We sell a push-together building set for children and want a motorised model to lead next season's range. It is a remote-controlled toy train, an engine with a friendly face pulling two wagons, which the child builds and then drives.

1. Size: built and standing straight, at most 450 mm long, 135 mm wide and 80 mm high. Mass with cells at most 360 g.
2. Building: a child of six joins the pieces by hand, without tools, and can reuse them in other models.
3. Fit with our set: 7 mm square grid, 4.0 mm round sockets, 6.5 mm plates with the last socket 5 mm from the edge, pegs 3.1 mm long, hexagonal shafts 3.3 mm across flats.
4. Driving: forwards and backwards on hard, level indoor floors, at 0.3 to 0.6 m/s.
5. Turning: a full circle of 150 mm radius, measured at the middle of the driven axle, either way, with both wagons following.
6. Control: our existing handset (infrared, 38 kHz, NEC frames), used by a child standing anywhere around the train. The train stops if the signal is lost.
7. Supply: 6 V from replaceable household cells, for at least 30 minutes of driving.
8. Safety: EN 71-1 and EN IEC 62115. Cells are reached only with a tool, and no fastener comes loose when they are changed. A reversed cell or a held wheel must not cause overheating.
9. Abuse: a child pressing down with 30 N on any vehicle must not break it. It may come apart.
10. Volume and cost: 50,000 a year, a middle-priced toy.
11. Making: we are a plastics moulder. Keep moving cores in the tools to a minimum, and factory handwork to what a child can't do safely.

The designer's answer:

## What the numbers ask for

I plan for a 335 g train, which weighs 3.3 N. On a hard floor I allow a tenth of that as drag, 0.33 N. With 40 mm tyres, 0.3 m/s means 0.3 / (π × 0.04) = 2.4 turns a second, or 143 rpm. The hard cases are a tight turn with two wagons behind, a wheel held by a child, and 30 N pressed on one vehicle.

## Choosing the layout

| Question | Chosen | Alternative | Why the alternative loses |
|---|---|---|---|
| Steering | Two driven wheels at different speeds; front rollers slide sideways | One drive motor and a steered front axle | Needs a pivot, a linkage and a second actuator anyway |
| Cells | Four AAA | Four AA | About 46 g more: 381 g, over the limit. The row grows from 42 to 58 mm |
| Place of cells | On the engine | In a wagon | Supply leads would cross a hitch that swings about 50° |
| Motors | Lengthwise, with a crown gear | Across, with spur gears only | Two 38 mm motors take 76 of the 81 mm over the gear cases and block the drawbar |
| Wagons | One axle, nose resting on the vehicle ahead | Two fixed axles | Fixed axles scrub sideways in every turn |

## Joints a child can push together

Pegs stand on the edges of the plates, so a peg in a face socket makes a right-angled joint. Each plate is symmetrical about its middle web, with its pegs on that plane. The mould parts there and needs no slide.

A peg has four flats and four blunt ridges that measure 4.03 mm across. Only the ridges grip the 4.00 mm socket. I estimate 7 N to push or pull one. With 0.03 mm of interference, the moulds must be tuned to gauges.

Wheels and bushes grip the hexagonal shafts on three ridges, also 0.03 mm tight. The shafts' rounded corners measure 3.75 mm and run dry in a 4.0 mm socket.

## From motor to floor

A size 130 motor turns at about 10,000 rpm under load. A 9-tooth pinion drives a 32-tooth crown gear, and two 9-to-35 spur stages follow: 32/9 × (35/9)² = 53.8. The wheel turns at 186 rpm, which gives 0.39 m/s. Without the last stage the train would run at 1.5 m/s.

| Per driven wheel | Working | Result |
|---|---|---|
| Rated torque | 0.0007 × 53.8 × 0.7 | 0.026 N m |
| Force at the tyre | 0.026 / 0.020 | 1.3 N |
| Stall torque | 0.0036 × 53.8 × 0.7 | 0.136 N m |
| Tooth force at stall, last stage | 0.136 / 0.00875 | 15.5 N |

Two wheels give 2.6 N against 0.33 N of drag, so grip sets the limit, not the motors. If half the engine's estimated 2.3 N rests on the tyres, at a friction of 0.6 they pull 0.7 N. The last-stage teeth are 3.8 mm wide at module 0.5. With a form factor of about 1/3, stall stresses them to 15.5 / (3.8 × 0.5 × 0.33) = 25 MPa.

The motor lies on its flats in a case 18 mm thick: 15.4 mm inside for a 15.1 mm can. The output gear, journal and wheel shaft are one moulding. It runs in a greased bore 7.9 mm long, and the end of the crown gear's pin steadies it. The inner case half is symmetrical top to bottom, so one tool serves both sides.

## Front rollers and the turn

The rollers are smooth ABS spools of 25 mm, which pass under the deck's edge. To turn, they must slide. With half the engine's weight on them and a friction of 0.3, that takes 1.15 × 0.3 × 54.5 = 19 N mm. The tyres, 104.5 mm apart, grip with 0.345 N each. They also resist the rollers' sideways push, 0.17 N each, which leaves √(0.345² − 0.17²) = 0.30 N for driving. Half the drag takes 0.165 N of that, and the rest can give 0.135 × 104.5 = 14 N mm, which is too little. The rollers must slide more easily, or more weight must rest on the tyres.

Each roller's shaft runs in a beam whose end peg sits in the nose of the gear case. One peg would let the beam tip and turn, so a splice lies under the joint, on two pegs of the beam and two of the case.

## Hitches

An upright pin with a 4.4 mm journal stands in a 5.6 mm hole of the drawbar. The 1.2 mm of play lets each wagon pitch, since the hitches and axles lie at different heights. The first hitch swings 53° one way and 49° the other before the drawbar meets a gear case; the second swings 63° each way.

In a 150 mm circle the first hitch needs atan(49/150) + asin(65.5/158) = 43°, and the second 51°.

## The control box

The box measures 72 × 45 × 16.5 mm, without the button and its collar. The four cells lie side by side between sprung contacts. Each plus contact is a pip set 0.55 mm behind the plastic holders. A cell's nub reaches it; the flat end of a reversed cell doesn't.

A hook on the base holds one end of the lid. At the other end a captive M2.5 screw goes into a brass insert. The infrared receiver lies on its back and looks up through the roof, so it favours no side.

The push switch is rated at 0.1 A and the train draws 0.55 A, so the switch only turns on a transistor. Each motor has a resettable fuse that holds 0.3 A and trips by 0.6 A. A motor takes 0.27 A at rated load and 0.69 A with its wheel held. The controller reads each motor's current across a small resistor and stops a motor that takes over 0.3 A for 2 seconds, until the key is let go. A 1.1 A fuse guards against shorts.

Two leads run from each motor out of its case, where hot-melt glue takes any pull, and up behind the deck to a keyed plug. The wagons have no wiring.

## Pieces, materials and tools

| Pieces | Material and process | What the process asks |
|---|---|---|
| Plates, beams, adapters, wheels, bushes, hitch pins, gear cases | ABS, injection-moulded | Thin walls, draft, parting through any edge pegs |
| Axle shafts | Steel, drawn to a hexagon with rounded corners and cut | Flats within 0.01 mm; chamfered ends |
| Gears | Acetal and PA6 in turn, injection-moulded | Root fillets; unlike plastics in each mesh |
| Tyres | TPE, injection-moulded | Stretched on, no glue |
| Box and button | Smoked polycarbonate, injection-moulded | Slides only for the hook and its window |
| Eyes | Polystyrene, moulded and welded; die-cut PP pupil | A closed shell that keeps the pupil in |
| Contacts | Nickel-plated brass, stamped | Flat blanks with one pip at most |
| Cell springs | Nickel-plated spring steel, coiled | Closed ends |

Motors, steel gear pins, screws, insert, switch, lamp, receiver and connectors are bought. The board is two-layer FR4.

## Who assembles what

The factory builds the gear motors, control box and eyes, and stretches the tyres on their hubs. The child does the rest:

1. Join the gear motors with two square plates and press the deck on.
2. Add the front beams, splices, shafts, rollers and drive wheels.
3. Add the upper beams, face, bumper and eyes.
4. Press on the box and plug in the leads.
5. Build the wagons and pin them on.

To change cells, undo one screw and slide the lid off its hook.

## Check against the brief

The model that follows still lacks three changes called for in this table: tyres that the child fits, more grip for the turn, and steel shafts for the driven wheels. The trials with them must be done before it is released.

| Need | Verdict |
|---|---|
| Size | Met: about 403 × 119 × 70 mm of 450 × 135 × 80 mm, over the mouth, shaft ends and button |
| Mass | Not shown until weighed: an estimated 335 g of 360 g |
| Built by hand, reusable | Push force to be tested |
| Fit with the set | Met: 7 mm grid, 4.0 mm sockets, 6.5 mm plates with 5 mm edges, 3.1 mm pegs and 3.3 mm shafts, as given |
| Speed | Met by calculation at 6 V: 0.39 m/s loaded, 0.49 m/s idling; with nearly flat cells to be tested. Driving backwards isn't shown: pushed wagons fold at their hitches, and how far the train can back before they do is still to be worked out and tried |
| 150 mm circle | Hitches met by geometry: 43° of 49° and 51° of 63°. Grip missed by calculation: 14 N mm of the 19 N mm that the turn takes. Slipperier rollers or more weight on the tyres must mend that; then to be tested |
| Handset, stop on lost signal | To be tested |
| 6 V for 30 minutes | 6 V met. Some 0.5 Ah at 0.55 A gives about 55 minutes; to be tested |
| Safety | Tool-only access and captive screw met; standards and heating to be tested. With both wheels held, or with worn cells, a held motor may draw 0.6 A or less and not trip its fuse, so the controller also stops a motor that takes over 0.3 A for 2 seconds. Below that, a held motor's 6 ohm winding makes at most 0.3² × 6 = 0.5 W of heat, against 0.27² × 6 = 0.4 W at rated load. The cut-off adds a few parts to the board |
| 30 N press | Steel shafts met by calculation, the driven wheels' shafts only just; joints to be tested. Pressed on the deck above one roller, nearly all 30 N falls on that roller: 30 × 26 = 780 N mm on the beam's joint, which may spring open, and 30 × 14 = 420 N mm on the roller's shaft. With a section modulus of 3.7 mm³ that is 113 MPa, above acetal's yield of about 65 MPa. An off-centre press puts up to 30 × 12.5 = 375 N mm on a wagon's axle, or 101 MPa. Roller shafts and wagon axles are therefore steel, which yields only above some 235 MPa; they weigh about 15 g more than in acetal. Common drawn bar varies by more than the 0.03 mm that holds wheels and bushes, so these shafts are drawn to within 0.01 mm. Their grip and dry running in ABS have to be tested. The driven wheels' shafts are still PA6: 30 × 5.3 = 159 N mm stresses the hexagon to 43 MPa, and moist PA6 yields at about 45 MPa. That leaves too little for the sharp step beside the hub, so they must become steel too |
| 50,000 a year, price | Not costed |
| Few moving cores, little handwork | Partly met: the plates need no slides, but the outer case, output gear, box base and lid do. One plain bush serves rollers and wagons, since a groove would need slides too. The factory stretches the tyres on; the child should fit them if a trial shows that small hands can |

Weak spots, of which grip and fuses stay open:

- The train needs 31 moulded shapes, which is a lot of tooling.
- The pegs under the bumper clear the floor by only about 2.8 mm.
- The box stands on three pegs in one row, and the button lies 20 mm away from that row.
- The box sits nearly over the rollers, so most of its weight adds to their sliding friction and little to the tyres' grip.
- At the first hitch the pin enters its bush by only 3.1 mm.
- The motor fuses and the stall cut-off leave little room between 0.27 A of load and their 0.3 A. A warm fuse holds less, so its rating must be chosen for the warmest box.
- In circles tighter than about 120 mm one way and 130 mm the other, the wagons skid.

design.py (build123d, millimetres) builds the pieces and their assembly, and ends with product, the parts list, where each made piece names the folder of its shop programs. Its other words: bodies: what moves as one, the first standing still; joins: how the copies of a body hold; joints: a tree, each at 0 in the pose drawn; couples: gears, screws, belts and cables; rolls: how it runs on the floor; cables: drawn only; order: each copy with the way it comes from, and how far; show: about six seconds of the product at work; along: threaded on before the wire is fixed; yearly: how many are made in a year; spec: the ratings, loads, sizes and flows of such a product; drives: what moves each axis. Part 1 of 3:

FILE: design.py
"""Remote-control building-block train: a locomotive with two gear motors, and two wagons."""
import functools
import math

from build123d import *


# ---- The kit's peg and socket ----
PITCH = 7
THICK = 6.5  # of a plate
EDGE = 5  # from the last socket to the plate's edge
RIM = 1.1
WEB = 1.5
CORNER_R = 0.8
DRAFT, LEAST_DRAFT = 1, 0.6
LEAD_IN = 0.3
SINK = 0.3  # how far a peg is rooted in its wall
GRIP = 0.03  # interference of pegs and kit shafts, on blunt ridges, for a child's hand; the moulds are tuned to gauges, and the steel shafts drawn as closely: sockets +0.01, pegs and shafts -0.01
RIB_W, RIB_PLAY = 0.5, 0.06  # ribs in a socket with flats, and the play beside them
FINE_GRIP, PIN_GRIP, BUTTON_GRIP = 0.04, 0.02, 0.07  # of small parts, of steel pins in the gear case and of the button
RUN = 0.25  # play of a shaft in a socket
SOCKET_D, RING_D = 4, 6.1
LARGE_D, LARGE_RING_D = 5.6, 8.3
PEG_D, PEG_FLATS, PEG_FACE, PEG_L = SOCKET_D + GRIP, 3.6, 1.6, 3.1
PEG_POCKET = (2, 1.4, 1.1)  # length, width, depth
ROW_RIB, ROW_RIB_SUNK = 0.8, 0.6  # ties the rings of a row to each other and to the rim
END_NOTCH_D, END_NOTCH = 4, 0.4  # in the ends of strips and adapters
HEX = 3.3  # kit shaft, across flats
ODD, EVEN = 0, 1  # pegs stand beside the 1st, 3rd, ... socket of an edge, or beside the 2nd, 4th, ...

# ---- Flat pieces ----
DECK_N = 11
LONG_N, SHORT_N, NARROW_N = 11, 5, 3
ANGLE_LARGE_AT = 6  # sockets from the corner
RAIL_N = 7
RAIL_DROP, COLLAR_D, COLLAR_L = 2, 5.6, 3.7
SPLIT_L, SPLIT_SLOT = 9.3, 1.2
SPLIT_ROOT = 1  # left solid at the collar
STRIP_W, STRIP_T, STRIP_TRAY = 14, 3.3, 0.5
SPLICE_N, SPLICE_THICK_N = 8, 4  # sockets in all, and under the beam
TONGUE_ROWS, TONGUE_FIRST = 4, 4
ADAPTER_T, ADAPTER_LIP, ADAPTER_TRAY, ADAPTER_NOTCH = 4.2, 2, 1, 7
LONG_ADAPTER_N = 7
BRACKET_L, BRACKET_T, BRACKET_FIRST = 22, 2.6, 4

# ---- Eyes ----
EYE_D, EYE_T, EYE_RIM, EYE_BOSS = 19, 1.2, 1, 3.5
DOME_D, DOME_H, DOME_R, DOME_SHOULDER, DOME_WALL = 17.1, 4.4, 24, 2, 0.9
PUPIL_D, PUPIL_T = 10.2, 0.5

# ---- Wheels, shafts and bushes ----
SPOOL_D, SPOOL_FLANGE, SPOOL_WAIST, SPOOL_L, SPOOL_DISH = 25, 3.8, 18, 9.5, 2
SPOOL_DIMPLE_D, SPOOL_DIMPLES_R = 1.2, 7
WHEEL_WALL, WHEEL_BOSS_D, WHEEL_GRIP_L = 1.6, 6.4, 7
HUB_D, HUB_W, HUB_HOLES_R, HUB_DISH_D, HUB_DISH, HUB_BOSS_L, HUB_DIMPLES_R = 33.5, 7.5, 10, 9.2, 3, 9, 8.4
TYRE_D, TYRE_RIBS, TYRE_GROOVE, TYRE_TREAD, TYRE_SHOULDER = 40, 60, 0.9, 0.5, 0.8
TYRE_STRETCH = 0.8  # on the diameter
WHEEL_D, WHEEL_W, WHEEL_BOSS_L, WHEEL_RIM, WHEEL_HOLES_R, WHEEL_DIMPLES_R = 39, 12.5, 15.2, 2.2, 7.2, 9.6
NOTCHES, NOTCH_W, NOTCH_L, NOTCH_DEPTH = 12, 5, 4.5, 0.7
DIMPLE_D, DIMPLE_DEPTH = 2.2, 0.4
BUSH_D, BUSH_L = 9, 6.3
SHORT_SHAFT_L, LONG_SHAFT_L = 40, 80
END_PLAY = 0.25  # on each side
PIN_HEAD_D, PIN_HEAD_H, PIN_FLANGE, PIN_WAIST = 8, 3.4, 1.1, 5.2
PIN_JOURNAL_D, PIN_JOURNAL_L, HITCH_GRIP = 4.4, 8.8, 0.01

# ---- Gear motor: x runs back from the output, z outward from the seam of the case ----
CASE_FRONT, CASE_REAR, CASE_H, CASE_HALF = -28.5, 43.5, 23, 9
CASE_WALL, CASE_R, CASE_EDGE_R, CASE_BEVELS = 1.3, 2.5, 1.2, (4, 5)  # bevels at nose and tail
CASE_FLOOR = CASE_HALF - CASE_WALL
MOTOR_X, BULKHEAD, PINION_OUT = 13, 1.6, 3.4
MOTOR_PLAY, MOTOR_STOP_Y = 0.15, 8  # round the boss and behind the end cap; the ribs there reach in so far
BEARING_D, BEARING_FROM, BEARING_TO, JOURNAL_D = 7.2, 7.3, 15.2, 4
NOSE_SCREW, NOSE_SCREW_SEAT, CASE_SCREWS = (-23, 0), 7, [(9.4, 8.2), (9.4, -8.2)]
LEAD_HOLE, LEAD_SLOT = (16.6, 8), (5.4, 3.2)
NOSE_SOCKET_Y, NOSE_WALL = 5.25, 3.3
TAB_X, TAB = -22, (4, 1.2)  # locating tabs
MODULE, PRESSURE_ANGLE, SHIFT, BACKLASH = 0.5, 20, 0.35, 0.1
PINION_ROOT_R, WHEEL_ROOT_R = 0.1, 0.18
PINION_Z, CROWN_Z, WHEEL_Z = 9, 32, 35
RATIO = CROWN_Z / PINION_Z * (WHEEL_Z / PINION_Z) ** 2  # 53.8 to 1
LAY_X = 0.05 - MODULE * (PINION_Z + WHEEL_Z) / 2  # a little close: under load the gears take up the play on their pins
GEAR_W, OUTPUT_W, GEAR_PLAY, GEAR_HUB_D, PINION_L = 3.2, 3.8, 0.15, 4, 4
CROWN_D, CROWN_TEETH_R, CROWN_T, CROWN_FOOT, CROWN_TOP = 18, (7.8, 8.9), 1.25, -5.5, 2.2
CROWN_SHROUD_D = 6.2  # ties its pinion's teeth together below the lay gear
LAY_FOOT, LAY_TOP = -1, BEARING_FROM - GEAR_PLAY
OUTPUT_END = 28
OUTPUT_HUB_D = 3.2  # passes the lay gear's teeth
GEAR_PIN_D, GEAR_PIN_L, PIN_END_PLAY = 1.5, 16, 0.3  # ISO 2338
CROWN_PIN_FOOT, LAY_PIN_FOOT, LAY_BOSS_D = -11, -7.9, 3.5

# ---- Bought parts ----
MOTOR_D, MOTOR_FLATS, MOTOR_L, MOTOR_CAP, MOTOR_TABS, MOTOR_TAB_R = 20.1, 15.1, 25, 5, 3, 6.6  # size 130 (FA-130 outline)
MOTOR_SHAFT_D, MOTOR_SHAFT_L, MOTOR_BOSS_D, MOTOR_BOSS_H = 2, 9.4, 6.15, 1.6
MOTOR_TAIL_D, MOTOR_TAIL_H, MOTOR_LONG = 10, 2.3, 38  # rear bearing; length over both ends of the shaft
MOTOR_RPM, MOTOR_RATED, MOTOR_STALL, GEAR_EFFICIENCY = 10000, 0.0007, 0.0036, 0.7  # under load; N m
SCREW_D, SCREW_HEAD_D, SCREW_HEAD_H, PILOT_D, CLEAR_D, BOSS_D = 2.2, 4.2, 1.83, 1.8, 2.4, 4.6  # ISO 7049 ST2.2
NOSE_SCREW_L, CASE_SCREW_L, COVER_SCREW_L = 13, 16, 9.5
LID_SCREW_D, LID_SCREW_PITCH, LID_SCREW_L, LID_SCREW_HEAD = 2.5, 0.45, 10, (5, 2.1)  # captive screw M2.5 with an ISO 7045 head
LID_THREAD_L, LID_NECK_D, INSERT_D, INSERT_L = 4, 1.8, 3.5, 4  # its thread and neck, and the brass insert that it goes into
INSERT_PILOT_D = 3.2  # the hole as moulded: the insert is heat-set, and melts its knurl into the wall
BOX_PILOT_D, WELL_D = 1.9, 6.8  # pilot in polycarbonate; round a sunk head
CELL_D, CELL_L, CELL_NUB_D, CELL_NUB = 10.3, 44.3, 3.7, 1.2  # IEC LR03 (AAA)
SWITCH_W, SWITCH_H, SWITCH_OUT, SWITCH_STEM, SWITCH_TRAVEL, SWITCH_PINS = 5.8, 7, 12, 2, 2, (2, 4.5)
HEADER_PITCH, JST_PITCH = 2.54, 2
JST_W, JST_H, JST_BACK, JST_MOUTH, JST_BORE = 5.9, 4.8, 1.35, 6.25, (4.7, 4.8, 3.4)  # JST PH, side entry
PLUG_OUT, WIRE_D, BEND_R = 2, 1, 4
RECEIVER, RECEIVER_BEND, LENS_D, LENS_OUT = (5, 6.95, 2.8), 1.6, 4, 6  # TSOP38238 on its back: body; from the legs to it and to the lens

# ---- Control box: origin in the middle of its underside ----
BOX_L, BOX_W, BOX_H, BOX_WALL, BOX_R, BOX_EDGE_R = 72, 45, 16.5, 1.3, 1.6, 2.6  # radii round the ends, and of the long edges
BOX_FLOOR, BAY_FLOOR, BOX_SKIRT, BOX_SOCKETS = 3.5, 4.2, (2, 3.3), (9, 5)  # under the board and the cells; skirt at ends and sides
LID_SEAM, COVER_SEAM, BOX_SPLIT, SPLIT_GAP, REVEAL = 9.7, 7.2, 14.9, 0.4, 0.3
BOX_RIB, COVER_RIBS_X = (1.2, 1.3), (18, 29.5)  # thickness and depth of the ribs in the cover's front and the skirt's end
PANEL, PANEL_X, PANEL_DEPTH = (36, 32), -10, 0.2
LID_SCREW_X, LID_TAB_W, LID_TAB_Z, LID_TAB_END, LID_RISER = 18.8, 6.8, 13, 21.8, 1.1
LID_BOSS_D, LID_BOSS_Z, SLEEVE_D, SLEEVE_BORE, KEEPER_D = 7, 8.3, 4.9, 2.9, 2.1  # the keeper is the hole in the tab, narrower than the thread
COVER_SCREWS, COVER_SCREW_SEAT = [(30, -14), (30, 11.8)], 4.2
BOARD_POSTS, POST_D = [(17.5, -19), (17.5, 19), (32.3, 18.5)], 2
CELL_PITCH, CELL_Z, CELL_PLAY, SADDLES_X, SADDLE_TOP = 10.5, 9.5, 0.3, (-24.5, 3.5), 6.5
BAY = (-34.6, 13.6)  # between the backs of the contact plates
CONTACT_T, CONTACT_H, CONTACT_GAP, CONTACT_R = 0.4, 8.4, 3.4, 0.4
PIP_D, PIP_H = 2, 0.9  # half a millimetre behind the holders: a cell's nub reaches it, its flat end doesn't
HOLDER_TOP, HOLDER_SLOT, HOLDER_T, HOLDER_LAP = 14.4, 0.6, 1.25, 0.9
STAKE_T, STAKE_LAP, STUD = 1.2, 1.6, (1.4, 2.6)  # the head that is melted over the plates, and the stud that it comes from
HOOK_Z, HOOK_L, HOOK_W, HOOK_H, HOOK_PLAY, LID_SLIDE = 12.4, 1, 2.8, 2, 0.2, 1.3  # holds the lid's far end
SPRING_D, SPRING_WIRE, SPRING_COILS, SPRING_FREE = 3.6, 0.3, 3, 5  # lies within the least minus pole of an LR03 and presses with 2 N
SPRING_L = BAY[1] - BAY[0] - 2 * CONTACT_T - PIP_H - CELL_L
WIRE_NOTCH_W, WIRE_Z = 2, 12.8
BOARD_X, BOARD_W, BOARD_T, BOARD_R, BOARD_NOTCH, BOARD_HOLE = (15.4, 34.2), 41, 1.2, 1.5, LID_BOSS_D + 0.4, 2.7
HEADER_AT, HEADER_WINDOW = (23.1, -11.5), (8, 2.8)
SWITCH_AT, BUTTON_D, BUTTON_H, BUTTON_COLLAR = (26, -6.3), 4.6, 3.7, (8, 1)
LAMP_AT, LAMP_D, LAMP_Z = (19.3, -7), 3, 12.7
JST_AT, JST_WINDOW, JST_SILL = [(21.3, 16.2), (28.3, 16.2)], (13.8, 5.2), 0.3
RECEIVER_AT = (28.5, 0.4)  # of its legs
SUPPLY_PADS = [(17, -15.75), (17, 10)]  # plus, minus

# ---- Locomotive: origin in the middle of the deck, nose toward -y ----
TOP_ROW_Z = THICK / 2 + EDGE
ANGLE_X, ANGLE_Y = 4 * PITCH, -10 * PITCH
BUMPER_Y, BUMPER_Z = ANGLE_Y - EDGE - THICK / 2, TOP_ROW_Z - 3 * PITCH
RAIL_X, RAIL_Y = 2 * PITCH, -4 * PITCH
FACE_Y, FACE_Z = RAIL_Y - (RAIL_N - 1) / 2 * PITCH - EDGE - COLLAR_L - THICK / 2, TOP_ROW_Z - RAIL_DROP
BRACKET_Y = ANGLE_Y + PITCH - BRACKET_FIRST
EYE_X = 6 * PITCH
SEAT_Y, BOX_Y, TIE_Y = -2 * PITCH, -4 * PITCH, 4 * PITCH
CASE_X, DRIVE_Y, DRIVE_Z = 4.5 * PITCH, 19.5, -(THICK + CASE_H) / 2
CASE_PEGS_Y, OUTER_PEGS_Y = (PITCH, 3 * PITCH, 5 * PITCH), (0, 2 * PITCH)  # on the inner and the outer case
HUB_OUT = 24.5
AXLE_BEAM_X, AXLE_BEAM_Y = 5 * PITCH, DRIVE_Y + CASE_FRONT - 2 * PITCH - EDGE
SPOOL_Y, SPOOL_Z, SPOOL_GAP, SHORT_SHAFT_OUT = AXLE_BEAM_Y - PITCH, DRIVE_Z - NOSE_SOCKET_Y, 1.2, 59.6
BRIDGE_Y = PITCH
TOW_Y = 54.5

# ---- Wagons: origin between the middle sockets of the side plates ----
SIDE_X = 2 * PITCH
WAGON_END, WAGON_TOP = (LONG_N - 1) / 2 * PITCH + EDGE, PITCH + EDGE
DRAWBAR_Y = WAGON_END + THICK + PITCH + EDGE
FRONT_HITCH = DRAWBAR_Y + PITCH
REAR_HITCH = WAGON_END + THICK + TONGUE_FIRST + (TONGUE_ROWS - 1) * PITCH
WHEEL_OUT = SIDE_X + THICK / 2 + END_PLAY + WHEEL_BOSS_L
HITCH_GAPS = (1.7, 1.2)  # between the plates, on the pin's axis
HEADINGS = (-36, -32.5)  # of the wagons, about z
WHEEL_TURNS, HUB_TURN = (17, 2), 60
HITCH_SWINGS = ((-53, 49), (-63, 63))  # from straight, until the drawbar or its beam meets a gear case, or the second wagon's nose the tongue


# ======== Peg, socket and plate ========
def half(count):
    """From the middle of a plate with so many sockets to its edge."""
    return (count - 1) / 2 * PITCH + EDGE


def row(count):
    return [(k - (count - 1) / 2) * PITCH for k in range(count)]


def grid(cols, rows):
    return [(x, y) for x in row(cols) for y in row(rows)]


def drafted(sketch, start, *ends, taper=DRAFT):
    """The sketch, at full size on z = start, extruded with draft to each end."""
    with BuildPart() as body:
        for end in ends:
            pull = Plane((0, 0, start), z_dir=(0, 0, end - start))
            with BuildPart(mode=Mode.PRIVATE) as prism:
                extrude(Pos(0, 0, start) * sketch, abs(end - start), dir=pull.z_dir)
                draft(prism.faces().filter_by(Axis.Z, reverse=True), pull, taper)
            add(prism.part)
    return body.part


def drafted_disc(d, start, *ends, taper=DRAFT):
    """Diameter d on z = start, and narrower toward each end."""
    wall = sorted([(start, d / 2), *[(end, d / 2 - abs(end - start) * math.tan(math.radians(taper))) for end in ends]])
    with BuildPart() as disc:
        with BuildSketch(Plane.XZ):
            Polygon((0, wall[0][0]), *[(r, z) for z, r in wall], (0, wall[-1][0]), align=None)
        revolve(axis=Axis.Z)
    return disc.part


def drafted_block(length, width, r, start, *ends, taper=DRAFT):
    with BuildSketch() as plan:
        RectangleRounded(length, width, r) if r else Rectangle(length, width)
    return drafted(plan.sketch, start, *ends, taper=taper)


def pilot_hole(d, mouth, floor):
    """For a tapping screw: drafted, and at its size half-way down."""
    return drafted_disc(d + abs(floor - mouth) * math.tan(math.radians(LEAST_DRAFT)), mouth, floor, taper=LEAST_DRAFT)


@functools.cache
def kit_peg(pocket=False):
    """A peg along +x: four flats, and on each corner a blunt ridge that grips the socket."""
    quarter = [Vector(PEG_FLATS / 2, -PEG_FACE / 2), Vector(PEG_FLATS / 2, PEG_FACE / 2), Vector(PEG_D / 2, 0).rotate(Axis.Z, 45)]
    with BuildPart() as peg:
        with BuildSketch(Plane.YZ.offset(-SINK)):
            Polygon(*[corner.rotate(Axis.Z, 90 * k) for k in range(4) for corner in quarter], align=None)
        extrude(amount=PEG_L + SINK)
        with BuildSketch(Plane.XY):
            Polygon((-SINK, 0), (PEG_L, 0), (PEG_L, PEG_FLATS / 2 - 0.1), (PEG_L - 1, PEG_FLATS / 2 + 0.9), (-SINK, PEG_FLATS / 2 + 0.9), align=None)
        revolve(axis=Axis.X, mode=Mode.INTERSECT)  # lead-in
        if pocket:
            length, width, depth = PEG_POCKET
            with Locations(*[(length / 2 + 0.1, 0, side * PEG_FLATS / 2) for side in (-1, 1)]):
                Box(length, width, 2 * depth, mode=Mode.SUBTRACT)
    return peg.part


@functools.cache
def bore(d, height):
    """A through socket about z = 0, with a lead-in at both mouths."""
    r, top, lead = d / 2, height / 2, LEAD_IN / 2
    with BuildPart() as hole:
        with BuildSketch(Plane.XZ):
            Polygon((0, -top), (r + lead, -top), (r, 2 * lead - top), (r, top - 2 * lead), (r + lead, top), (0, top), align=None)
        revolve(axis=Axis.Z)
    return hole.part


@functools.cache
def socket(depth):
    """A socket from z = 0 up, with a lead-in at its mouth."""
    r = SOCKET_D / 2
    with BuildPart() as hole:
        with BuildSketch(Plane.XZ):
            Polygon((0, 0), (r + LEAD_IN / 2, 0), (r, LEAD_IN), (r, depth), (0, depth), align=None)
        revolve(axis=Axis.Z)
    return hole.part


@functools.cache
def hex_bore(length):
    """The socket for a kit shaft, from z = 0 down, with a lead-in at both mouths: only three blunt ridges grip the shaft."""
    flat = (HEX + RIB_PLAY) / 2
    with BuildPart() as hole:
        with BuildSketch():
            RegularPolygon(flat, 6, major_radius=False)
            with PolarLocations(flat, 3, 30):
                Polygon((-(RIB_PLAY + GRIP) / 2, 0), (0, -RIB_W / 2), (0, RIB_W / 2), align=None, mode=Mode.SUBTRACT)
        extrude(amount=-length)
        with Locations((0, 0, 0), Location((0, 0, -length), (180, 0, 0))):
            Cone(HEX / 2 - 0.1, SOCKET_D / 2 + 0.05, 0.5, align=(Align.CENTER, Align.CENTER, Align.MAX))
    return hole.part


@functools.cache
def hex_bar(length):
    """Kit shaft from z = 0 up: the flats grip a hub, the round corners run in a socket."""
    with BuildPart() as bar:
        Cylinder((SOCKET_D - RUN) / 2, length, align=(Align.CENTER, Align.CENTER, Align.MIN))
        chamfer(bar.edges().filter_by(GeomType.CIRCLE), 0.4)
        with BuildSketch():
            RegularPolygon(HEX / 2, 6, major_radius=False)
        extrude(amount=length, mode=Mode.INTERSECT)
    return bar.part


def socket_plate(corners, sockets, large, pegs, ribbed=False):
    """Rim, middle web and ringed through sockets. pegs: (x, y, the way it points in degrees). ribbed: with a rib along each row, and cored pegs."""
    small = [at for at in sockets if at not in large]
    with BuildSketch() as outline:
        Polygon(*corners, align=None)
        fillet(outline.vertices(), CORNER_R)
    with BuildSketch() as tray:
        Polygon(*corners, align=None)
        offset(amount=-RIM, kind=Kind.INTERSECTION)
    with BuildPart() as plate:
        add(drafted(outline.sketch, 0, -THICK / 2, THICK / 2))
        for side in (-1, 1):
            add(drafted(tray.sketch, side * THICK / 2, side * WEB / 2), mode=Mode.SUBTRACT)
        for places, ring_d in ((small, RING_D), (large, LARGE_RING_D)):
            if places:
                with Locations(*places):
                    add(drafted_disc(ring_d, 0, -THICK / 2, THICK / 2, taper=DRAFT / 2))
        if ribbed:
            with Locations(*[(0, y) for y in sorted({y for _, y in sockets})]):
                Box(outline.sketch.bounding_box().size.X - RIM, ROW_RIB, THICK - 2 * ROW_RIB_SUNK)
        with Locations(*[Location((x, y, 0), way) for x, y, way in pegs]):
            add(kit_peg(ribbed))
        for places, bore_d in ((small, SOCKET_D), (large, LARGE_D)):
            if places:
                with Locations(*places):
                    add(bore(bore_d, THICK), mode=Mode.SUBTRACT)
    return plate.part


def rectangular_plate(cols, rows, pegs, large=(), ribbed=False):
    """pegs: ODD, EVEN or None for the edges at +x, +y, -x and -y."""
    x, y = half(cols), half(rows)
    edges = [[(x, v, 0) for v in row(rows)], [(u, y, 90) for u in row(cols)], [(-x, v, 180) for v in row(rows)], [(u, -y, 270) for u in row(cols)]]
    chosen = [peg for edge, first in zip(edges, pegs) if first is not None for peg in edge[first::2]]
    return socket_plate([(-x, -y), (x, -y), (x, y), (-x, y)], grid(cols, rows), large, chosen, ribbed)


def make_deck():
    last = row(DECK_N)[-1]
    large = [(last, 0), (0, last), (-last, 0), (0, -last)]
    return rectangular_plate(DECK_N, DECK_N, (ODD, ODD, ODD, ODD), large)


def make_long_plate():
    return rectangular_plate(LONG_N, NARROW_N, (ODD, EVEN, EVEN, ODD), ribbed=True)


def make_small_plate():
    return rectangular_plate(SHORT_N, NARROW_N, (EVEN, ODD, ODD, EVEN), [(0, PITCH)], ribbed=True)


def make_square_plate():
    return rectangular_plate(SHORT_N, SHORT_N, (EVEN, ODD, EVEN, ODD))


def make_beam():
    return rectangular_plate(SHORT_N, 1, (ODD, ODD, ODD, EVEN))


def make_angle_beam():
    """Origin in the corner socket; the long leg runs along +x, the short one along -y."""
    along, down = [k * PITCH for k in range(LONG_N)], [-k * PITCH for k in range(SHORT_N)]
    end, foot = along[-1] + EDGE, down[-1] - EDGE
    corners = [(-EDGE, EDGE), (-EDGE, foot), (EDGE, foot), (EDGE, -EDGE), (end, -EDGE), (end, EDGE)]
    sockets = [(x, 0) for x in along] + [(0, y) for y in down[1:]]
    pegs = [(x, EDGE, 90) for x in along[::2]] + [(x, -EDGE, 270) for x in along[3::2]] + [(-EDGE, y, 180) for y in down[::2]]
    return socket_plate(corners, sockets, [(along[ANGLE_LARGE_AT], 0)], pegs)


def make_rail():
    """A beam whose nose, at -x, ends in a split pin."""
    nose = -half(RAIL_N)
    with BuildPart() as rail:
        add(rectangular_plate(RAIL_N, 1, (None, EVEN, None, ODD)))
        with BuildSketch(Plane.YZ.offset(nose + SINK)):
            with Locations((-RAIL_DROP, 0)):
                Circle(COLLAR_D / 2)
        extrude(amount=-COLLAR_L - SINK)
        with BuildSketch(Plane.YZ.offset(nose - COLLAR_L)):
            with Locations((-RAIL_DROP, 0)):
                Circle(PEG_D / 2)
        extrude(amount=-SPLIT_L)
        fillet(rail.edges().sort_by(Axis.X)[0], 0.6)
        with Locations((nose - COLLAR_L - SPLIT_L, -RAIL_DROP, 0)):
            Box(2 * (SPLIT_L - SPLIT_ROOT), SPLIT_SLOT, THICK, mode=Mode.SUBTRACT)
        with Locations(*[(nose - COLLAR_L / 2 + 0.2, -RAIL_DROP, side * COLLAR_D / 2) for side in (-1, 1)]):
            Box(COLLAR_L - 1.6, COLLAR_D / 2, COLLAR_D - WEB, mode=Mode.SUBTRACT)  # coring
    return rail.part


def thin_plate(length, width, sockets):
    with BuildPart() as plate:
        add(drafted_block(length, width, CORNER_R, 0, -STRIP_T / 2, STRIP_T / 2))
        with Locations(*sockets):
            add(bore(SOCKET_D, STRIP_T), mode=Mode.SUBTRACT)
    return plate.part


def end_notches(count, *ends):
    """What the shallow notch takes out of each end of a piece with so many sockets."""
    with BuildPart() as notches:
        with Locations(*[(side * (half(count) + END_NOTCH_D / 2 - END_NOTCH), 0) for side in (-1, 1)]):
            add(drafted_disc(END_NOTCH_D, 0, *ends, taper=-DRAFT))
    return notches.part


def make_strip():
    with BuildSketch(Plane.XY.offset(STRIP_T / 2)) as tray:
        Rectangle(2 * (half(SHORT_N) - RIM), STRIP_W - 2 * RIM)
        with Locations(*grid(SHORT_N, 1)):
            Circle(RING_D / 2, mode=Mode.SUBTRACT)
    with BuildPart() as strip:
        add(thin_plate(2 * half(SHORT_N), STRIP_W, grid(SHORT_N, 1)))
        extrude(tray.sketch, -STRIP_TRAY, mode=Mode.SUBTRACT)
        add(end_notches(SHORT_N, -STRIP_T / 2, STRIP_T / 2), mode=Mode.SUBTRACT)
    return strip.part


SPLICE_STEP = CASE_H / 2 - NOSE_SOCKET_Y - EDGE  # the gear case's underside lies so much lower than the beam's


def make_splice():
    """Lies on two pegs under a front beam and on two under its gear case, so that the beam can neither tip nor turn on its end peg."""
    thin, holes = STRIP_T - SPLICE_STEP, row(SPLICE_N)
    step = holes[SPLICE_THICK_N] - PITCH / 2
    with BuildPart() as splice:
        add(drafted_block(2 * half(SPLICE_N), THICK, CORNER_R, thin / 2, 0, STRIP_T, taper=LEAST_DRAFT))
        with Locations((step, 0, thin)):
            Box(2 * half(SPLICE_N), 2 * THICK, STRIP_T, align=(Align.MIN, Align.CENTER, Align.MIN), mode=Mode.SUBTRACT)
        for places, height in ((holes[:SPLICE_THICK_N], STRIP_T), (holes[SPLICE_THICK_N:], thin)):
            with Locations(*[(x, 0, height / 2) for x in places]):
                add(bore(SOCKET_D, height), mode=Mode.SUBTRACT)
    return splice.part


def make_tongue():
    """Origin on the edge that meets the beam; the hitch pin stands in the last row."""
    rows = [TONGUE_FIRST + k * PITCH for k in range(TONGUE_ROWS)]
    length = rows[-1] + EDGE
    with BuildPart() as tongue:
        with Locations((0, length / 2)):
            add(thin_plate(2 * half(SHORT_N), length, [(x, y - length / 2) for x in row(SHORT_N) for y in rows]))
        with Locations(*[Location((x, 0, 0), 270) for x in row(SHORT_N)[EVEN::2]]):
            add(kit_peg())
    return tongue.part


def adapter(count):
    """Blind sockets open at z = 0, pegs on the other face, and a step at two corners."""
    x = half(count)
    with BuildPart() as strip:
        add(drafted_block(2 * x, 2 * EDGE, CORNER_R / 2, 0, ADAPTER_T))
        with Locations(*[(side * x, -side * EDGE, ADAPTER_LIP) for side in (-1, 1)]):
            Box(2 * ADAPTER_NOTCH, 2 * EDGE, ADAPTER_T, align=(Align.CENTER, Align.CENTER, Align.MIN), mode=Mode.SUBTRACT)
        add(end_notches(count, ADAPTER_T), mode=Mode.SUBTRACT)
        Box(2 * (x - RIM), 2 * (EDGE - RIM), 2 * ADAPTER_TRAY, mode=Mode.SUBTRACT)
        with BuildSketch():
            with Locations(*grid(count, 1)):
                Circle(RING_D / 2)
        extrude(amount=ADAPTER_T)
        with Locations(*[Location((u, 0, ADAPTER_T), (0, -90, 0)) for u in row(count)[ODD::2]]):
            add(kit_peg())
        with Locations(*grid(count, 1)):
            add(socket(PEG_L + 0.1), mode=Mode.SUBTRACT)
    return strip.part


def make_adapter():
    return adapter(SHORT_N)


def make_long_adapter():
    return adapter(LONG_ADAPTER_N)


def make_eye_bracket():
    """Origin at the outer corner of the angle: the arm runs along +x, the foot along +y."""
    eye = EYE_X - ANGLE_X - THICK / 2
    with BuildSketch() as outline:
        Polygon((0, 0), (BRACKET_L, 0), (BRACKET_L, BRACKET_T), (BRACKET_T, BRACKET_T), (BRACKET_T, BRACKET_L), (0, BRACKET_L), align=None)
        fillet(outline.vertices().sort_by_distance((BRACKET_T, BRACKET_T, 0))[0], 1.5)
    with BuildPart() as bracket:
        add(drafted(outline.sketch, 0, -EDGE, EDGE, taper=LEAST_DRAFT))
        with Locations(*[Location((eye + u, 0, 0), 270) for u in row(3)], *[Location((0, BRACKET_FIRST + k * PITCH, 0), 180) for k in range(3)]):
            add(kit_peg())
    return bracket.part


# ======== Eyes: the face looks along +z ========
def make_eye_back():
    with BuildPart() as back:
        add(drafted_disc(EYE_D, 0, EYE_T + EYE_RIM))
        with Locations((0, 0, EYE_T)):
            Cylinder(DOME_D / 2 + 0.1, EYE_RIM, align=(Align.CENTER, Align.CENTER, Align.MIN), mode=Mode.SUBTRACT)
        add(drafted_disc(RING_D, 0, -EYE_BOSS))  # socket
        with Locations((0, 0, -EYE_BOSS)):
            add(socket(PEG_L + 0.1), mode=Mode.SUBTRACT)
    return back.part


def dome_body(inset):
    """The full dome, less inset all over its curved face."""
    with BuildPart() as body:
        add(drafted_disc(DOME_D - 2 * inset, 0, DOME_H, taper=2 * DRAFT))
        with Locations((0, 0, DOME_H - DOME_R)):
            Sphere(DOME_R - inset, rotation=(0, 90, 0), mode=Mode.INTERSECT)
        fillet(body.edges().filter_by(GeomType.CIRCLE).sort_by(Axis.Z)[-1], DOME_SHOULDER - inset)
    return body.part


def make_eye_dome():
    with BuildPart() as dome:
        add(dome_body(0))
        add(dome_body(DOME_WALL), mode=Mode.SUBTRACT)
    return dome.part


def make_pupil():
    with BuildPart() as pupil:
        Cylinder(PUPIL_D / 2, PUPIL_T, align=(Align.CENTER, Align.CENTER, Align.MIN))
    return pupil.part


# ======== Wheels: the outer face lies on z = 0, the rest below it ========
def make_spool_half():
    web = SPOOL_DISH + WHEEL_WALL
    with BuildPart() as spool:
        add(drafted_disc(SPOOL_D, -SPOOL_FLANGE, 0))
        fillet(spool.edges().sort_by(Axis.Z)[-1], 0.5)
        add(drafted_disc(SPOOL_WAIST, -SPOOL_FLANGE, -SPOOL_L))
        add(drafted_disc(SPOOL_D - 2 * WHEEL_WALL, 0, -SPOOL_DISH, taper=5), mode=Mode.SUBTRACT)
        add(drafted_disc(SPOOL_WAIST - 2 * WHEEL_WALL, -SPOOL_L, -web), mode=Mode.SUBTRACT)
        add(drafted_disc(WHEEL_BOSS_D, -web, -SPOOL_L))
        with Locations((0, 0, -SPOOL_DISH)):
            add(hex_bore(SPOOL_L - SPOOL_DISH), mode=Mode.SUBTRACT)
            with PolarLocations(SPOOL_DIMPLES_R, 2, 45, 120):
                Cylinder(SPOOL_DIMPLE_D / 2, DIMPLE_DEPTH, mode=Mode.SUBTRACT)
    return spool.part


def make_hub():
    floor = HUB_DISH + WHEEL_WALL
    with BuildPart() as hub:
        add(drafted_disc(HUB_D, -HUB_W, 0, taper=LEAST_DRAFT))
        fillet(hub.edges().sort_by(Axis.Z)[-1], 0.4)
        add(drafted_disc(HUB_D - 2 * WHEEL_WALL, -HUB_W, -WHEEL_WALL), mode=Mode.SUBTRACT)
        add(drafted_disc(HUB_DISH_D + 2.6, -WHEEL_WALL, -floor))
        add(drafted_disc(HUB_DISH_D, 0, -HUB_DISH, taper=3), mode=Mode.SUBTRACT)
        add(drafted_disc(WHEEL_BOSS_D, -floor, -HUB_BOSS_L))
        with PolarLocations(HUB_HOLES_R, 4):
            add(drafted_disc(RING_D, -WHEEL_WALL, -THICK, taper=LEAST_DRAFT))
            add(Pos(0, 0, -THICK / 2) * bore(SOCKET_D, THICK), mode=Mode.SUBTRACT)
        with PolarLocations(HUB_DIMPLES_R, 2, 45):
            Cylinder(DIMPLE_D / 2 - 0.3, 2 * DIMPLE_DEPTH, mode=Mode.SUBTRACT)
        with Locations((0, 0, -HUB_DISH)):
            add(hex_bore(HUB_BOSS_L - HUB_DISH), mode=Mode.SUBTRACT)
    return hub.part


def make_tyre():
    with BuildPart() as tyre:
        Cylinder(TYRE_D / 2, HUB_W, align=(Align.CENTER, Align.CENTER, Align.MAX))
        fillet(tyre.edges().filter_by(GeomType.CIRCLE), TYRE_SHOULDER)
        add(drafted_disc(HUB_D - TYRE_STRETCH, -HUB_W, 0, taper=LEAST_DRAFT), mode=Mode.SUBTRACT)
        with PolarLocations(TYRE_D / 2, TYRE_RIBS, 180 / TYRE_RIBS):
            Box(2 * TYRE_TREAD, TYRE_GROOVE, 2 * HUB_W + 2, mode=Mode.SUBTRACT)
    return tyre.part


def make_wagon_wheel():
    with BuildPart() as wheel:
        add(drafted_disc(WHEEL_D, -WHEEL_W / 2, -WHEEL_W, 0))
        fillet(wheel.edges().sort_by(Axis.Z)[-1], 1)
        for face, end, first in ((0, -NOTCH_L, 0), (-WHEEL_W, NOTCH_L - WHEEL_W, 180 / NOTCHES)):  # two staggered rows of notches
            with PolarLocations(WHEEL_D / 2, NOTCHES, first):
                add(drafted_block(2 * NOTCH_DEPTH, NOTCH_W, 0, face, end, taper=2 * DRAFT), mode=Mode.SUBTRACT)
        add(drafted_disc(WHEEL_D - 2 * WHEEL_RIM, -WHEEL_W, -WHEEL_WALL), mode=Mode.SUBTRACT)
        add(drafted_disc(WHEEL_BOSS_D, -WHEEL_WALL, -WHEEL_BOSS_L, taper=LEAST_DRAFT))
        with PolarLocations(WHEEL_HOLES_R, 4):
            add(drafted_disc(RING_D, -WHEEL_WALL, -THICK, taper=LEAST_DRAFT))
            add(Pos(0, 0, -THICK / 2) * bore(SOCKET_D, THICK), mode=Mode.SUBTRACT)
        with PolarLocations(WHEEL_DIMPLES_R, 2, 45):
            Cylinder(DIMPLE_D / 2, 2 * DIMPLE_DEPTH, mode=Mode.SUBTRACT)
        add(hex_bore(WHEEL_GRIP_L), mode=Mode.SUBTRACT)
        add(drafted_disc(SOCKET_D + 0.3, -WHEEL_BOSS_L, -WHEEL_GRIP_L, taper=LEAST_DRAFT), mode=Mode.SUBTRACT)
    return wheel.part


def make_bush():
    with BuildPart() as bush:
        add(drafted_disc(BUSH_D, -BUSH_L, 0, taper=LEAST_DRAFT))
        fillet(bush.edges().sort_by(Axis.Z)[-1], 0.5)
        add(hex_bore(BUSH_L), mode=Mode.SUBTRACT)
    return bush.part


def make_short_shaft():
    return hex_bar(SHORT_SHAFT_L)


def make_long_shaft():
    return hex_bar(LONG_SHAFT_L)


def make_hitch_pin():
    """The shoulder at z = 0 stands on the lower plate; the wagon's plate swings on the journal above it."""
    with BuildPart() as pin:
        with Locations((0, 0, PIN_JOURNAL_L), (0, 0, PIN_JOURNAL_L + PIN_HEAD_H - PIN_FLANGE)):
            Cylinder(PIN_HEAD_D / 2, PIN_FLANGE, align=(Align.CENTER, Align.CENTER, Align.MIN))
        fillet(pin.edges().filter_by(GeomType.CIRCLE), 0.4)
        with Locations((0, 0, PIN_JOURNAL_L)):
            Cylinder(PIN_WAIST / 2, PIN_HEAD_H, align=(Align.CENTER, Align.CENTER, Align.MIN))
        Cylinder(PIN_JOURNAL_D / 2, PIN_JOURNAL_L, align=(Align.CENTER, Align.CENTER, Align.MIN))
        with BuildSketch():  # a light fit: shoulder and bush hold the pin
            Circle((SOCKET_D + HITCH_GRIP) / 2)
            Rectangle(PEG_FLATS, PEG_FLATS, mode=Mode.INTERSECT)
        extrude(amount=-STRIP_T)
        with Locations((0, 0, -STRIP_T - BUSH_L)):
            add(hex_bar(BUSH_L + 1))
    return pin.part


# ======== Gear motor ========
# A pinion, a crown gear and two spur stages
def polar(r, angle):
    return r * math.cos(angle), r * math.sin(angle)


def tooth_angle(teeth, shift, r):
    """Half the angle that an involute tooth fills at radius r."""
    pressure = math.radians(PRESSURE_ANGLE)
    there = math.acos(min(1, MODULE * teeth / 2 * math.cos(pressure) / r))
    return (math.pi / 2 + 2 * shift * math.tan(pressure)) / teeth + math.tan(pressure) - pressure - math.tan(there) + there


@functools.cache
def spur_outline(teeth):
    """Pinions are shifted out and wheels in by the same amount; the wheels give the backlash. A tooth points along +x."""
    shift, thinner, root_r = (SHIFT, 0, PINION_ROOT_R) if teeth == PINION_Z else (-SHIFT, BACKLASH / (MODULE * teeth), WHEEL_ROOT_R)
    pitch_r = MODULE * teeth / 2
    root, tip = pitch_r + MODULE * (shift - 1.25), pitch_r + MODULE * (shift + 1)
    base = pitch_r * math.cos(math.radians(PRESSURE_ANGLE))
    flank = [(r, tooth_angle(teeth, shift, r) - thinner) for r in (base, (2 * base + tip) / 3, tip)]
    foot, step = flank[0][1], 2 * math.pi / teeth
    blend = math.asin(root_r / (root + root_r))  # the angle that a root fillet takes up
    with BuildLine() as tooth:
        left, right = [ThreePointArc(*[polar(r, side * angle) for r, angle in flank]) for side in (1, -1)]
        ThreePointArc(left @ 1, (tip, 0), right @ 1)
        for side, face in ((1, left), (-1, right)):
            below = Line(face @ 0, polar((root + root_r) * math.cos(blend), side * foot))
            TangentArc(below @ 1, polar(root, side * (foot + blend)), tangent=below % 1)
        ThreePointArc(polar(root, foot + blend), polar(root, step / 2), polar(root, step - foot - blend))
    return Face(Wire([edge.rotate(Axis.Z, k * 360 / teeth) for k in range(teeth) for edge in tooth.edges()]))


def spur(teeth, bottom, top):
    return extrude(Pos(0, 0, bottom) * spur_outline(teeth), top - bottom, dir=(0, 0, 1))


def make_pinion():
    with BuildPart() as pinion:
        add(spur(PINION_Z, 0, PINION_L))
        with Locations((0, 0, PINION_L / 2)):
            Cylinder((MOTOR_SHAFT_D - FINE_GRIP) / 2, PINION_L, mode=Mode.SUBTRACT)
    return pinion.part


CROWN_TIP, CROWN_ROOT = (MODULE * (PINION_Z / 2 + SHIFT + k) for k in (-0.9, 1.25))  # below the motor's axis


def crown_tooth():
    """At each radius the tooth is the rack that the pinion rolls on there."""
    with BuildPart() as tooth:
        for r in CROWN_TEETH_R:
            rolling = r * PINION_Z / CROWN_Z
            slope = math.tan(math.acos(MODULE * CROWN_Z / 2 * math.cos(math.radians(PRESSURE_ANGLE)) / r))
            middle = rolling * (math.pi / PINION_Z - tooth_angle(PINION_Z, SHIFT, rolling)) - BACKLASH / 2
            tip, root = (middle + (depth - rolling) * slope for depth in (CROWN_TIP, CROWN_ROOT))
            with BuildSketch(Plane.YZ.offset(r)):
                Polygon((-root, -CROWN_ROOT), (root, -CROWN_ROOT), (tip, -CROWN_TIP), (-tip, -CROWN_TIP), align=None)
        loft(ruled=True)
    return tooth.part


def make_crown_gear():
    with BuildPart() as gear:
        add(drafted_disc(CROWN_D, -CROWN_ROOT, -CROWN_ROOT - CROWN_T))
        add(drafted_disc(GEAR_HUB_D, -CROWN_ROOT - CROWN_T, CROWN_FOOT))
        with PolarLocations(0, CROWN_Z, 180 / CROWN_Z):
            add(crown_tooth())
        add(spur(PINION_Z, -CROWN_ROOT, CROWN_TOP))
        add(drafted_disc(CROWN_SHROUD_D, -CROWN_ROOT, LAY_FOOT - 3 * GEAR_PLAY))
        Cylinder((GEAR_PIN_D + GEAR_PLAY) / 2, 2 * CASE_HALF, mode=Mode.SUBTRACT)
    return gear.part


def make_lay_gear():
    with BuildPart() as gear:
        add(spur(WHEEL_Z, LAY_FOOT, LAY_FOOT + GEAR_W))
        add(spur(PINION_Z, LAY_FOOT + GEAR_W, LAY_TOP))
        Cylinder((GEAR_PIN_D + GEAR_PLAY) / 2, 2 * CASE_HALF, mode=Mode.SUBTRACT)
    return gear.part


OUTPUT_TOP = BEARING_FROM - GEAR_PLAY


def make_output_gear():
    """Wheel, journal and kit shaft in one; the end of the crown gear's pin steadies it."""
    with BuildPart() as gear:
        add(spur(WHEEL_Z, OUTPUT_TOP - OUTPUT_W, OUTPUT_TOP))
        add(drafted_disc(OUTPUT_HUB_D, OUTPUT_TOP - OUTPUT_W, CROWN_TOP + GEAR_PLAY))
        with Locations((0, 0, OUTPUT_TOP)):
            Cylinder(JOURNAL_D / 2, HUB_OUT - HUB_BOSS_L - OUTPUT_TOP, align=(Align.CENTER, Align.CENTER, Align.MIN))
        with Locations((0, 0, BEARING_TO - 1)):
            add(hex_bar(OUTPUT_END - BEARING_TO + 1))
        with Locations((0, 0, CROWN_PIN_FOOT + GEAR_PIN_L + PIN_END_PLAY)):
            Cylinder((GEAR_PIN_D + GEAR_PLAY) / 2, GEAR_PIN_L, align=(Align.CENTER, Align.CENTER, Align.MAX), mode=Mode.SUBTRACT)
    return gear.part


CASE_PEG_Z, OUTER_PEG_Z = ANGLE_X - CASE_X, AXLE_BEAM_X - CASE_X


def case_bevels(inset):
    """What the bevels take off the inner case's nose and tail, down to inset under their faces. The one at the tail makes room for the drawbar."""
    with BuildPart() as wedges:
        with BuildSketch(Plane.XZ):
            for x, bevel in zip((CASE_FRONT, CASE_REAR), CASE_BEVELS):
                side = bevel * math.sqrt(2) + 2 * inset
                with Locations((x, -CASE_HALF)):
                    Rectangle(side, 3 * side, rotation=math.copysign(45, -x))
        extrude(amount=CASE_H, both=True)
    return wedges.part


def case_pegs(places, z):
    """Pegs on the top and the underside of a case half; places are measured along the deck."""
    return [Location((y - DRIVE_Y, side * CASE_H / 2, z), side * 90) for y in places for side in (-1, 1)]


def case_half(way, parting, front_wall):
    """A tray from the seam toward way (+1 or -1), widest at parting, with the motor's seat and the screw bosses."""
    middle, length, floor = (CASE_FRONT + CASE_REAR) / 2, CASE_REAR - CASE_FRONT, way * CASE_FLOOR
    room = CASE_H - 2 * CASE_WALL
    with BuildPart() as tray:
        with Locations((middle, 0)):
            add(drafted_block(length, CASE_H, CASE_R, parting, *[end for end in (way * CASE_HALF, 0) if end != parting], taper=LEAST_DRAFT))
        fillet(tray.faces().sort_by(Axis.Z)[-1 if way > 0 else 0].edges(), CASE_EDGE_R)
        with BuildPart(mode=Mode.SUBTRACT):
            with Locations((middle + (front_wall - CASE_WALL) / 2, 0)):
                add(drafted_block(length - CASE_WALL - front_wall, room, CASE_R - CASE_WALL, 0, floor, taper=LEAST_DRAFT))
            if way < 0:
                add(case_bevels(CASE_WALL), mode=Mode.SUBTRACT)
        with Locations((MOTOR_X - BULKHEAD / 2, 0)):
            add(drafted_block(BULKHEAD, room + 2 * SINK, 0, floor, 0, taper=LEAST_DRAFT))
        with Locations(NOSE_SCREW):
            add(drafted_disc(BOSS_D + 0.2, floor, 0, taper=LEAST_DRAFT))
        with Locations((NOSE_SCREW[0] - BOSS_D / 2, 0)):  # ties the boss to the nose
            add(drafted_block(BOSS_D, front_wall - 0.2, 0, floor, 0, taper=LEAST_DRAFT))
        with Locations(*[(x, y + math.copysign(0.2, y)) for x, y in CASE_SCREWS]):
            add(drafted_block(BOSS_D, BOSS_D + 0.4, 1.5, floor, 0, taper=LEAST_DRAFT))
        with Locations((MOTOR_X - BULKHEAD / 2, 0, 0)):
            Cylinder((MOTOR_BOSS_D + MOTOR_PLAY) / 2, BULKHEAD + 0.4, rotation=(0, 90, 0), mode=Mode.SUBTRACT)
    return tray.part


def make_inner_case():
    """Carries the gear pins, the pegs for the deck and the sockets for the two teal plates. Turned over, it serves the other side."""
    face = half(SHORT_N) - CASE_X
    bridge = [(BRIDGE_Y + y - DRIVE_Y, side * PITCH) for y in row(SHORT_N)[EVEN::2] for side in (-1, 1)]
    tow = [(TOW_Y + y - DRIVE_Y, 0) for y in (-2 * PITCH, 0)]
    with BuildPart() as case:
        add(case_half(-1, CASE_PEG_Z, CASE_WALL))
        add(case_bevels(0), mode=Mode.SUBTRACT)
        with Locations(*case_pegs(CASE_PEGS_Y, CASE_PEG_Z)):
            add(kit_peg())
        with Locations(*bridge, *tow):
            add(drafted_disc(RING_D + 0.1, SINK - CASE_HALF, face, taper=LEAST_DRAFT))
            add(Pos(0, 0, face) * socket(PEG_L + 0.1), mode=Mode.SUBTRACT)
        add(drafted_disc(GEAR_HUB_D, -CASE_FLOOR, CROWN_FOOT - GEAR_PLAY, CROWN_PIN_FOOT - RIM))  # the crown pin's seat stands out on both sides of the floor
        with Locations((LAY_X, 0)):
            add(drafted_disc(LAY_BOSS_D, -CASE_FLOOR, LAY_FOOT - GEAR_PLAY, taper=LEAST_DRAFT))
        with Locations((0, 0, CROWN_PIN_FOOT), (LAY_X, 0, LAY_PIN_FOOT)):
            Cylinder((GEAR_PIN_D - PIN_GRIP) / 2, CASE_HALF, align=(Align.CENTER, Align.CENTER, Align.MIN), mode=Mode.SUBTRACT)
        with Locations(NOSE_SCREW, *CASE_SCREWS):
            add(pilot_hole(PILOT_D, 0, -CASE_FLOOR), mode=Mode.SUBTRACT)
        with BuildSketch(Plane.XY.offset(-CASE_HALF)):
            with Locations(*[(LEAD_HOLE[0], side * LEAD_HOLE[1]) for side in (-1, 1)]):
                SlotOverall(*LEAD_SLOT)
        extrude(amount=CASE_WALL, mode=Mode.SUBTRACT)
    return case.part


def make_outer_case():
    """Carries the output bearing, in its nose the socket for the front axle's beam, and the pegs for the splice under that beam."""
    with BuildPart() as case:
        add(case_half(1, OUTER_PEG_Z, NOSE_WALL))
        with Locations(*case_pegs(OUTER_PEGS_Y, OUTER_PEG_Z)):
            add(kit_peg())
        stop_w = CASE_H / 2 - CASE_WALL + SINK - MOTOR_STOP_Y
        with Locations(*[(MOTOR_X + MOTOR_L + MOTOR_PLAY + CASE_WALL / 2, side * (MOTOR_STOP_Y + stop_w / 2)) for side in (-1, 1)]):  # behind the motor's end cap
            add(drafted_block(CASE_WALL, stop_w, 0, CASE_FLOOR, 0, taper=LEAST_DRAFT))
        add(drafted_disc(BEARING_D, CASE_HALF, BEARING_TO))
        add(drafted_disc(BEARING_D, CASE_FLOOR, BEARING_FROM))
        Cylinder((JOURNAL_D + GEAR_PLAY) / 2, 2 * BEARING_TO, mode=Mode.SUBTRACT)  # greased
        add(drafted_disc(JOURNAL_D + 2 * LEAD_IN, BEARING_FROM, BEARING_FROM + LEAD_IN, taper=45), mode=Mode.SUBTRACT)
        with Locations((LAY_X, 0)):
            add(drafted_disc(LAY_BOSS_D, CASE_FLOOR, LAY_TOP + GEAR_PLAY))
            Cylinder(GEAR_PIN_D / 2 + 0.05, 2 * (LAY_PIN_FOOT + GEAR_PIN_L + PIN_END_PLAY), mode=Mode.SUBTRACT)
        with Locations(*[(TAB_X, side * (CASE_H / 2 - CASE_WALL - 0.1 - TAB[1] / 2), 0) for side in (-1, 1)]):
            Box(*TAB, 2 * TAB[1])
        with Locations(*[(TAB_X, side * (CASE_H / 2 - CASE_WALL - TAB[1] / 2)) for side in (-1, 1)]):
            add(drafted_block(TAB[0] + 0.3, TAB[1] + 0.5, 0, CASE_FLOOR, 0, taper=LEAST_DRAFT))
        with Locations(NOSE_SCREW):
            add(drafted_disc(WELL_D, CASE_FLOOR, NOSE_SCREW_SEAT - CASE_WALL))
            add(drafted_disc(BOSS_D, CASE_HALF, NOSE_SCREW_SEAT), mode=Mode.SUBTRACT)
        with Locations(NOSE_SCREW, *CASE_SCREWS):
            add(drafted_disc(CLEAR_D + 0.2, 0, CASE_HALF, taper=LEAST_DRAFT), mode=Mode.SUBTRACT)
        with Locations(*[(CASE_FRONT + NOSE_WALL / 2, side * NOSE_SOCKET_Y, OUTER_PEG_Z) for side in (-1, 1)]):
            Cylinder(SOCKET_D / 2, NOSE_WALL + 0.4, rotation=(0, 90, 0), mode=Mode.SUBTRACT)
    return case.part


# ======== Control box ========
BOARD_Z = COVER_SEAM - BOARD_T
CELLS_Y = [(k - 1.5) * CELL_PITCH for k in range(4)]
ROOF_Z = BOX_H - BOX_WALL
JST_X = (JST_AT[0][0] + JST_AT[1][0]) / 2

BOX_SOCKETS_AT = [(x, y) for x, y in grid(*BOX_SOCKETS) if x < RAIL_X or (x, y) == (RAIL_X, SEAT_Y - BOX_Y)]  # under the cells, and for the seat's last peg
LENS_AT = (RECEIVER_AT[0], RECEIVER_AT[1] + LENS_OUT)
CONTACT_FOOT, CONTACT_TOP = CELL_Z - CONTACT_H / 2, CELL_Z + CONTACT_H / 2
HOLDER_STEM = CONTACT_GAP - 0.2
STAKED_HOLDERS = [Pos(BAY[0], 0), *[Location((BAY[1], side * CELL_PITCH, 0), 180) for side in (-1, 1)]]


def box_block(inset, start, end, blended=False):
    """The box's outline, less inset all round, drafted from start to end. blended: with its round edges at that end."""
    with BuildPart() as block:
        add(drafted_block(BOX_L - 2 * inset, BOX_W - 2 * inset, 0, start, end, taper=LEAST_DRAFT))
        if blended:
            fillet(block.edges().filter_by(Axis.X).filter_by_position(Axis.Z, end - 0.1, end + 0.1), BOX_EDGE_R - inset)
        ends = block.faces().sort_by(Axis.X)
        rims = [edge for face in (ends[0], ends[-1]) for edge in face.edges() if all(abs(edge.center().Z - z) > 0.1 for z in ([start] if blended else [start, end]))]
        if BOX_R > inset:
            fillet(rims, BOX_R - inset)
    return block.part


def reveal(seam, start, end):
    """The rebate that sets off a seam, in the base's rim between two values of x."""
    with BuildPart() as rebate:
        with BuildSketch(Plane.XY.offset(seam)):
            with Locations((start, 0)):
                Rectangle(end - start, 2 * BOX_W, align=(Align.MIN, Align.CENTER))
            RectangleRounded(BOX_L - 2 * REVEAL, BOX_W - 2 * REVEAL, BOX_R - REVEAL, mode=Mode.SUBTRACT)
        extrude(amount=-REVEAL)
    return rebate.part


def contact_holder(top, wall):
    """A T-shaped rib on a wall at x = 0 that is so high: the edges of the contact plates slide down behind its head, on to its foot."""
    head = HOLDER_STEM + 2 * HOLDER_LAP
    with BuildPart() as holder:
        with BuildSketch(Plane.XY.offset(BAY_FLOOR)):
            Rectangle(HOLDER_SLOT + HOLDER_T, HOLDER_STEM, align=(Align.MIN, Align.CENTER))
            with Locations((HOLDER_SLOT, 0)):
                Rectangle(HOLDER_T, head, align=(Align.MIN, Align.CENTER))
        extrude(amount=top - BAY_FLOOR, taper=LEAST_DRAFT)
        add(drafted_block(2 * SINK, HOLDER_STEM, 0, BAY_FLOOR, wall, taper=LEAST_DRAFT))
        with Locations((HOLDER_SLOT / 2, 0)):
            add(drafted_block(HOLDER_SLOT + 2 * SINK, head, 0, BAY_FLOOR, CONTACT_FOOT, taper=LEAST_DRAFT))
    return holder.part
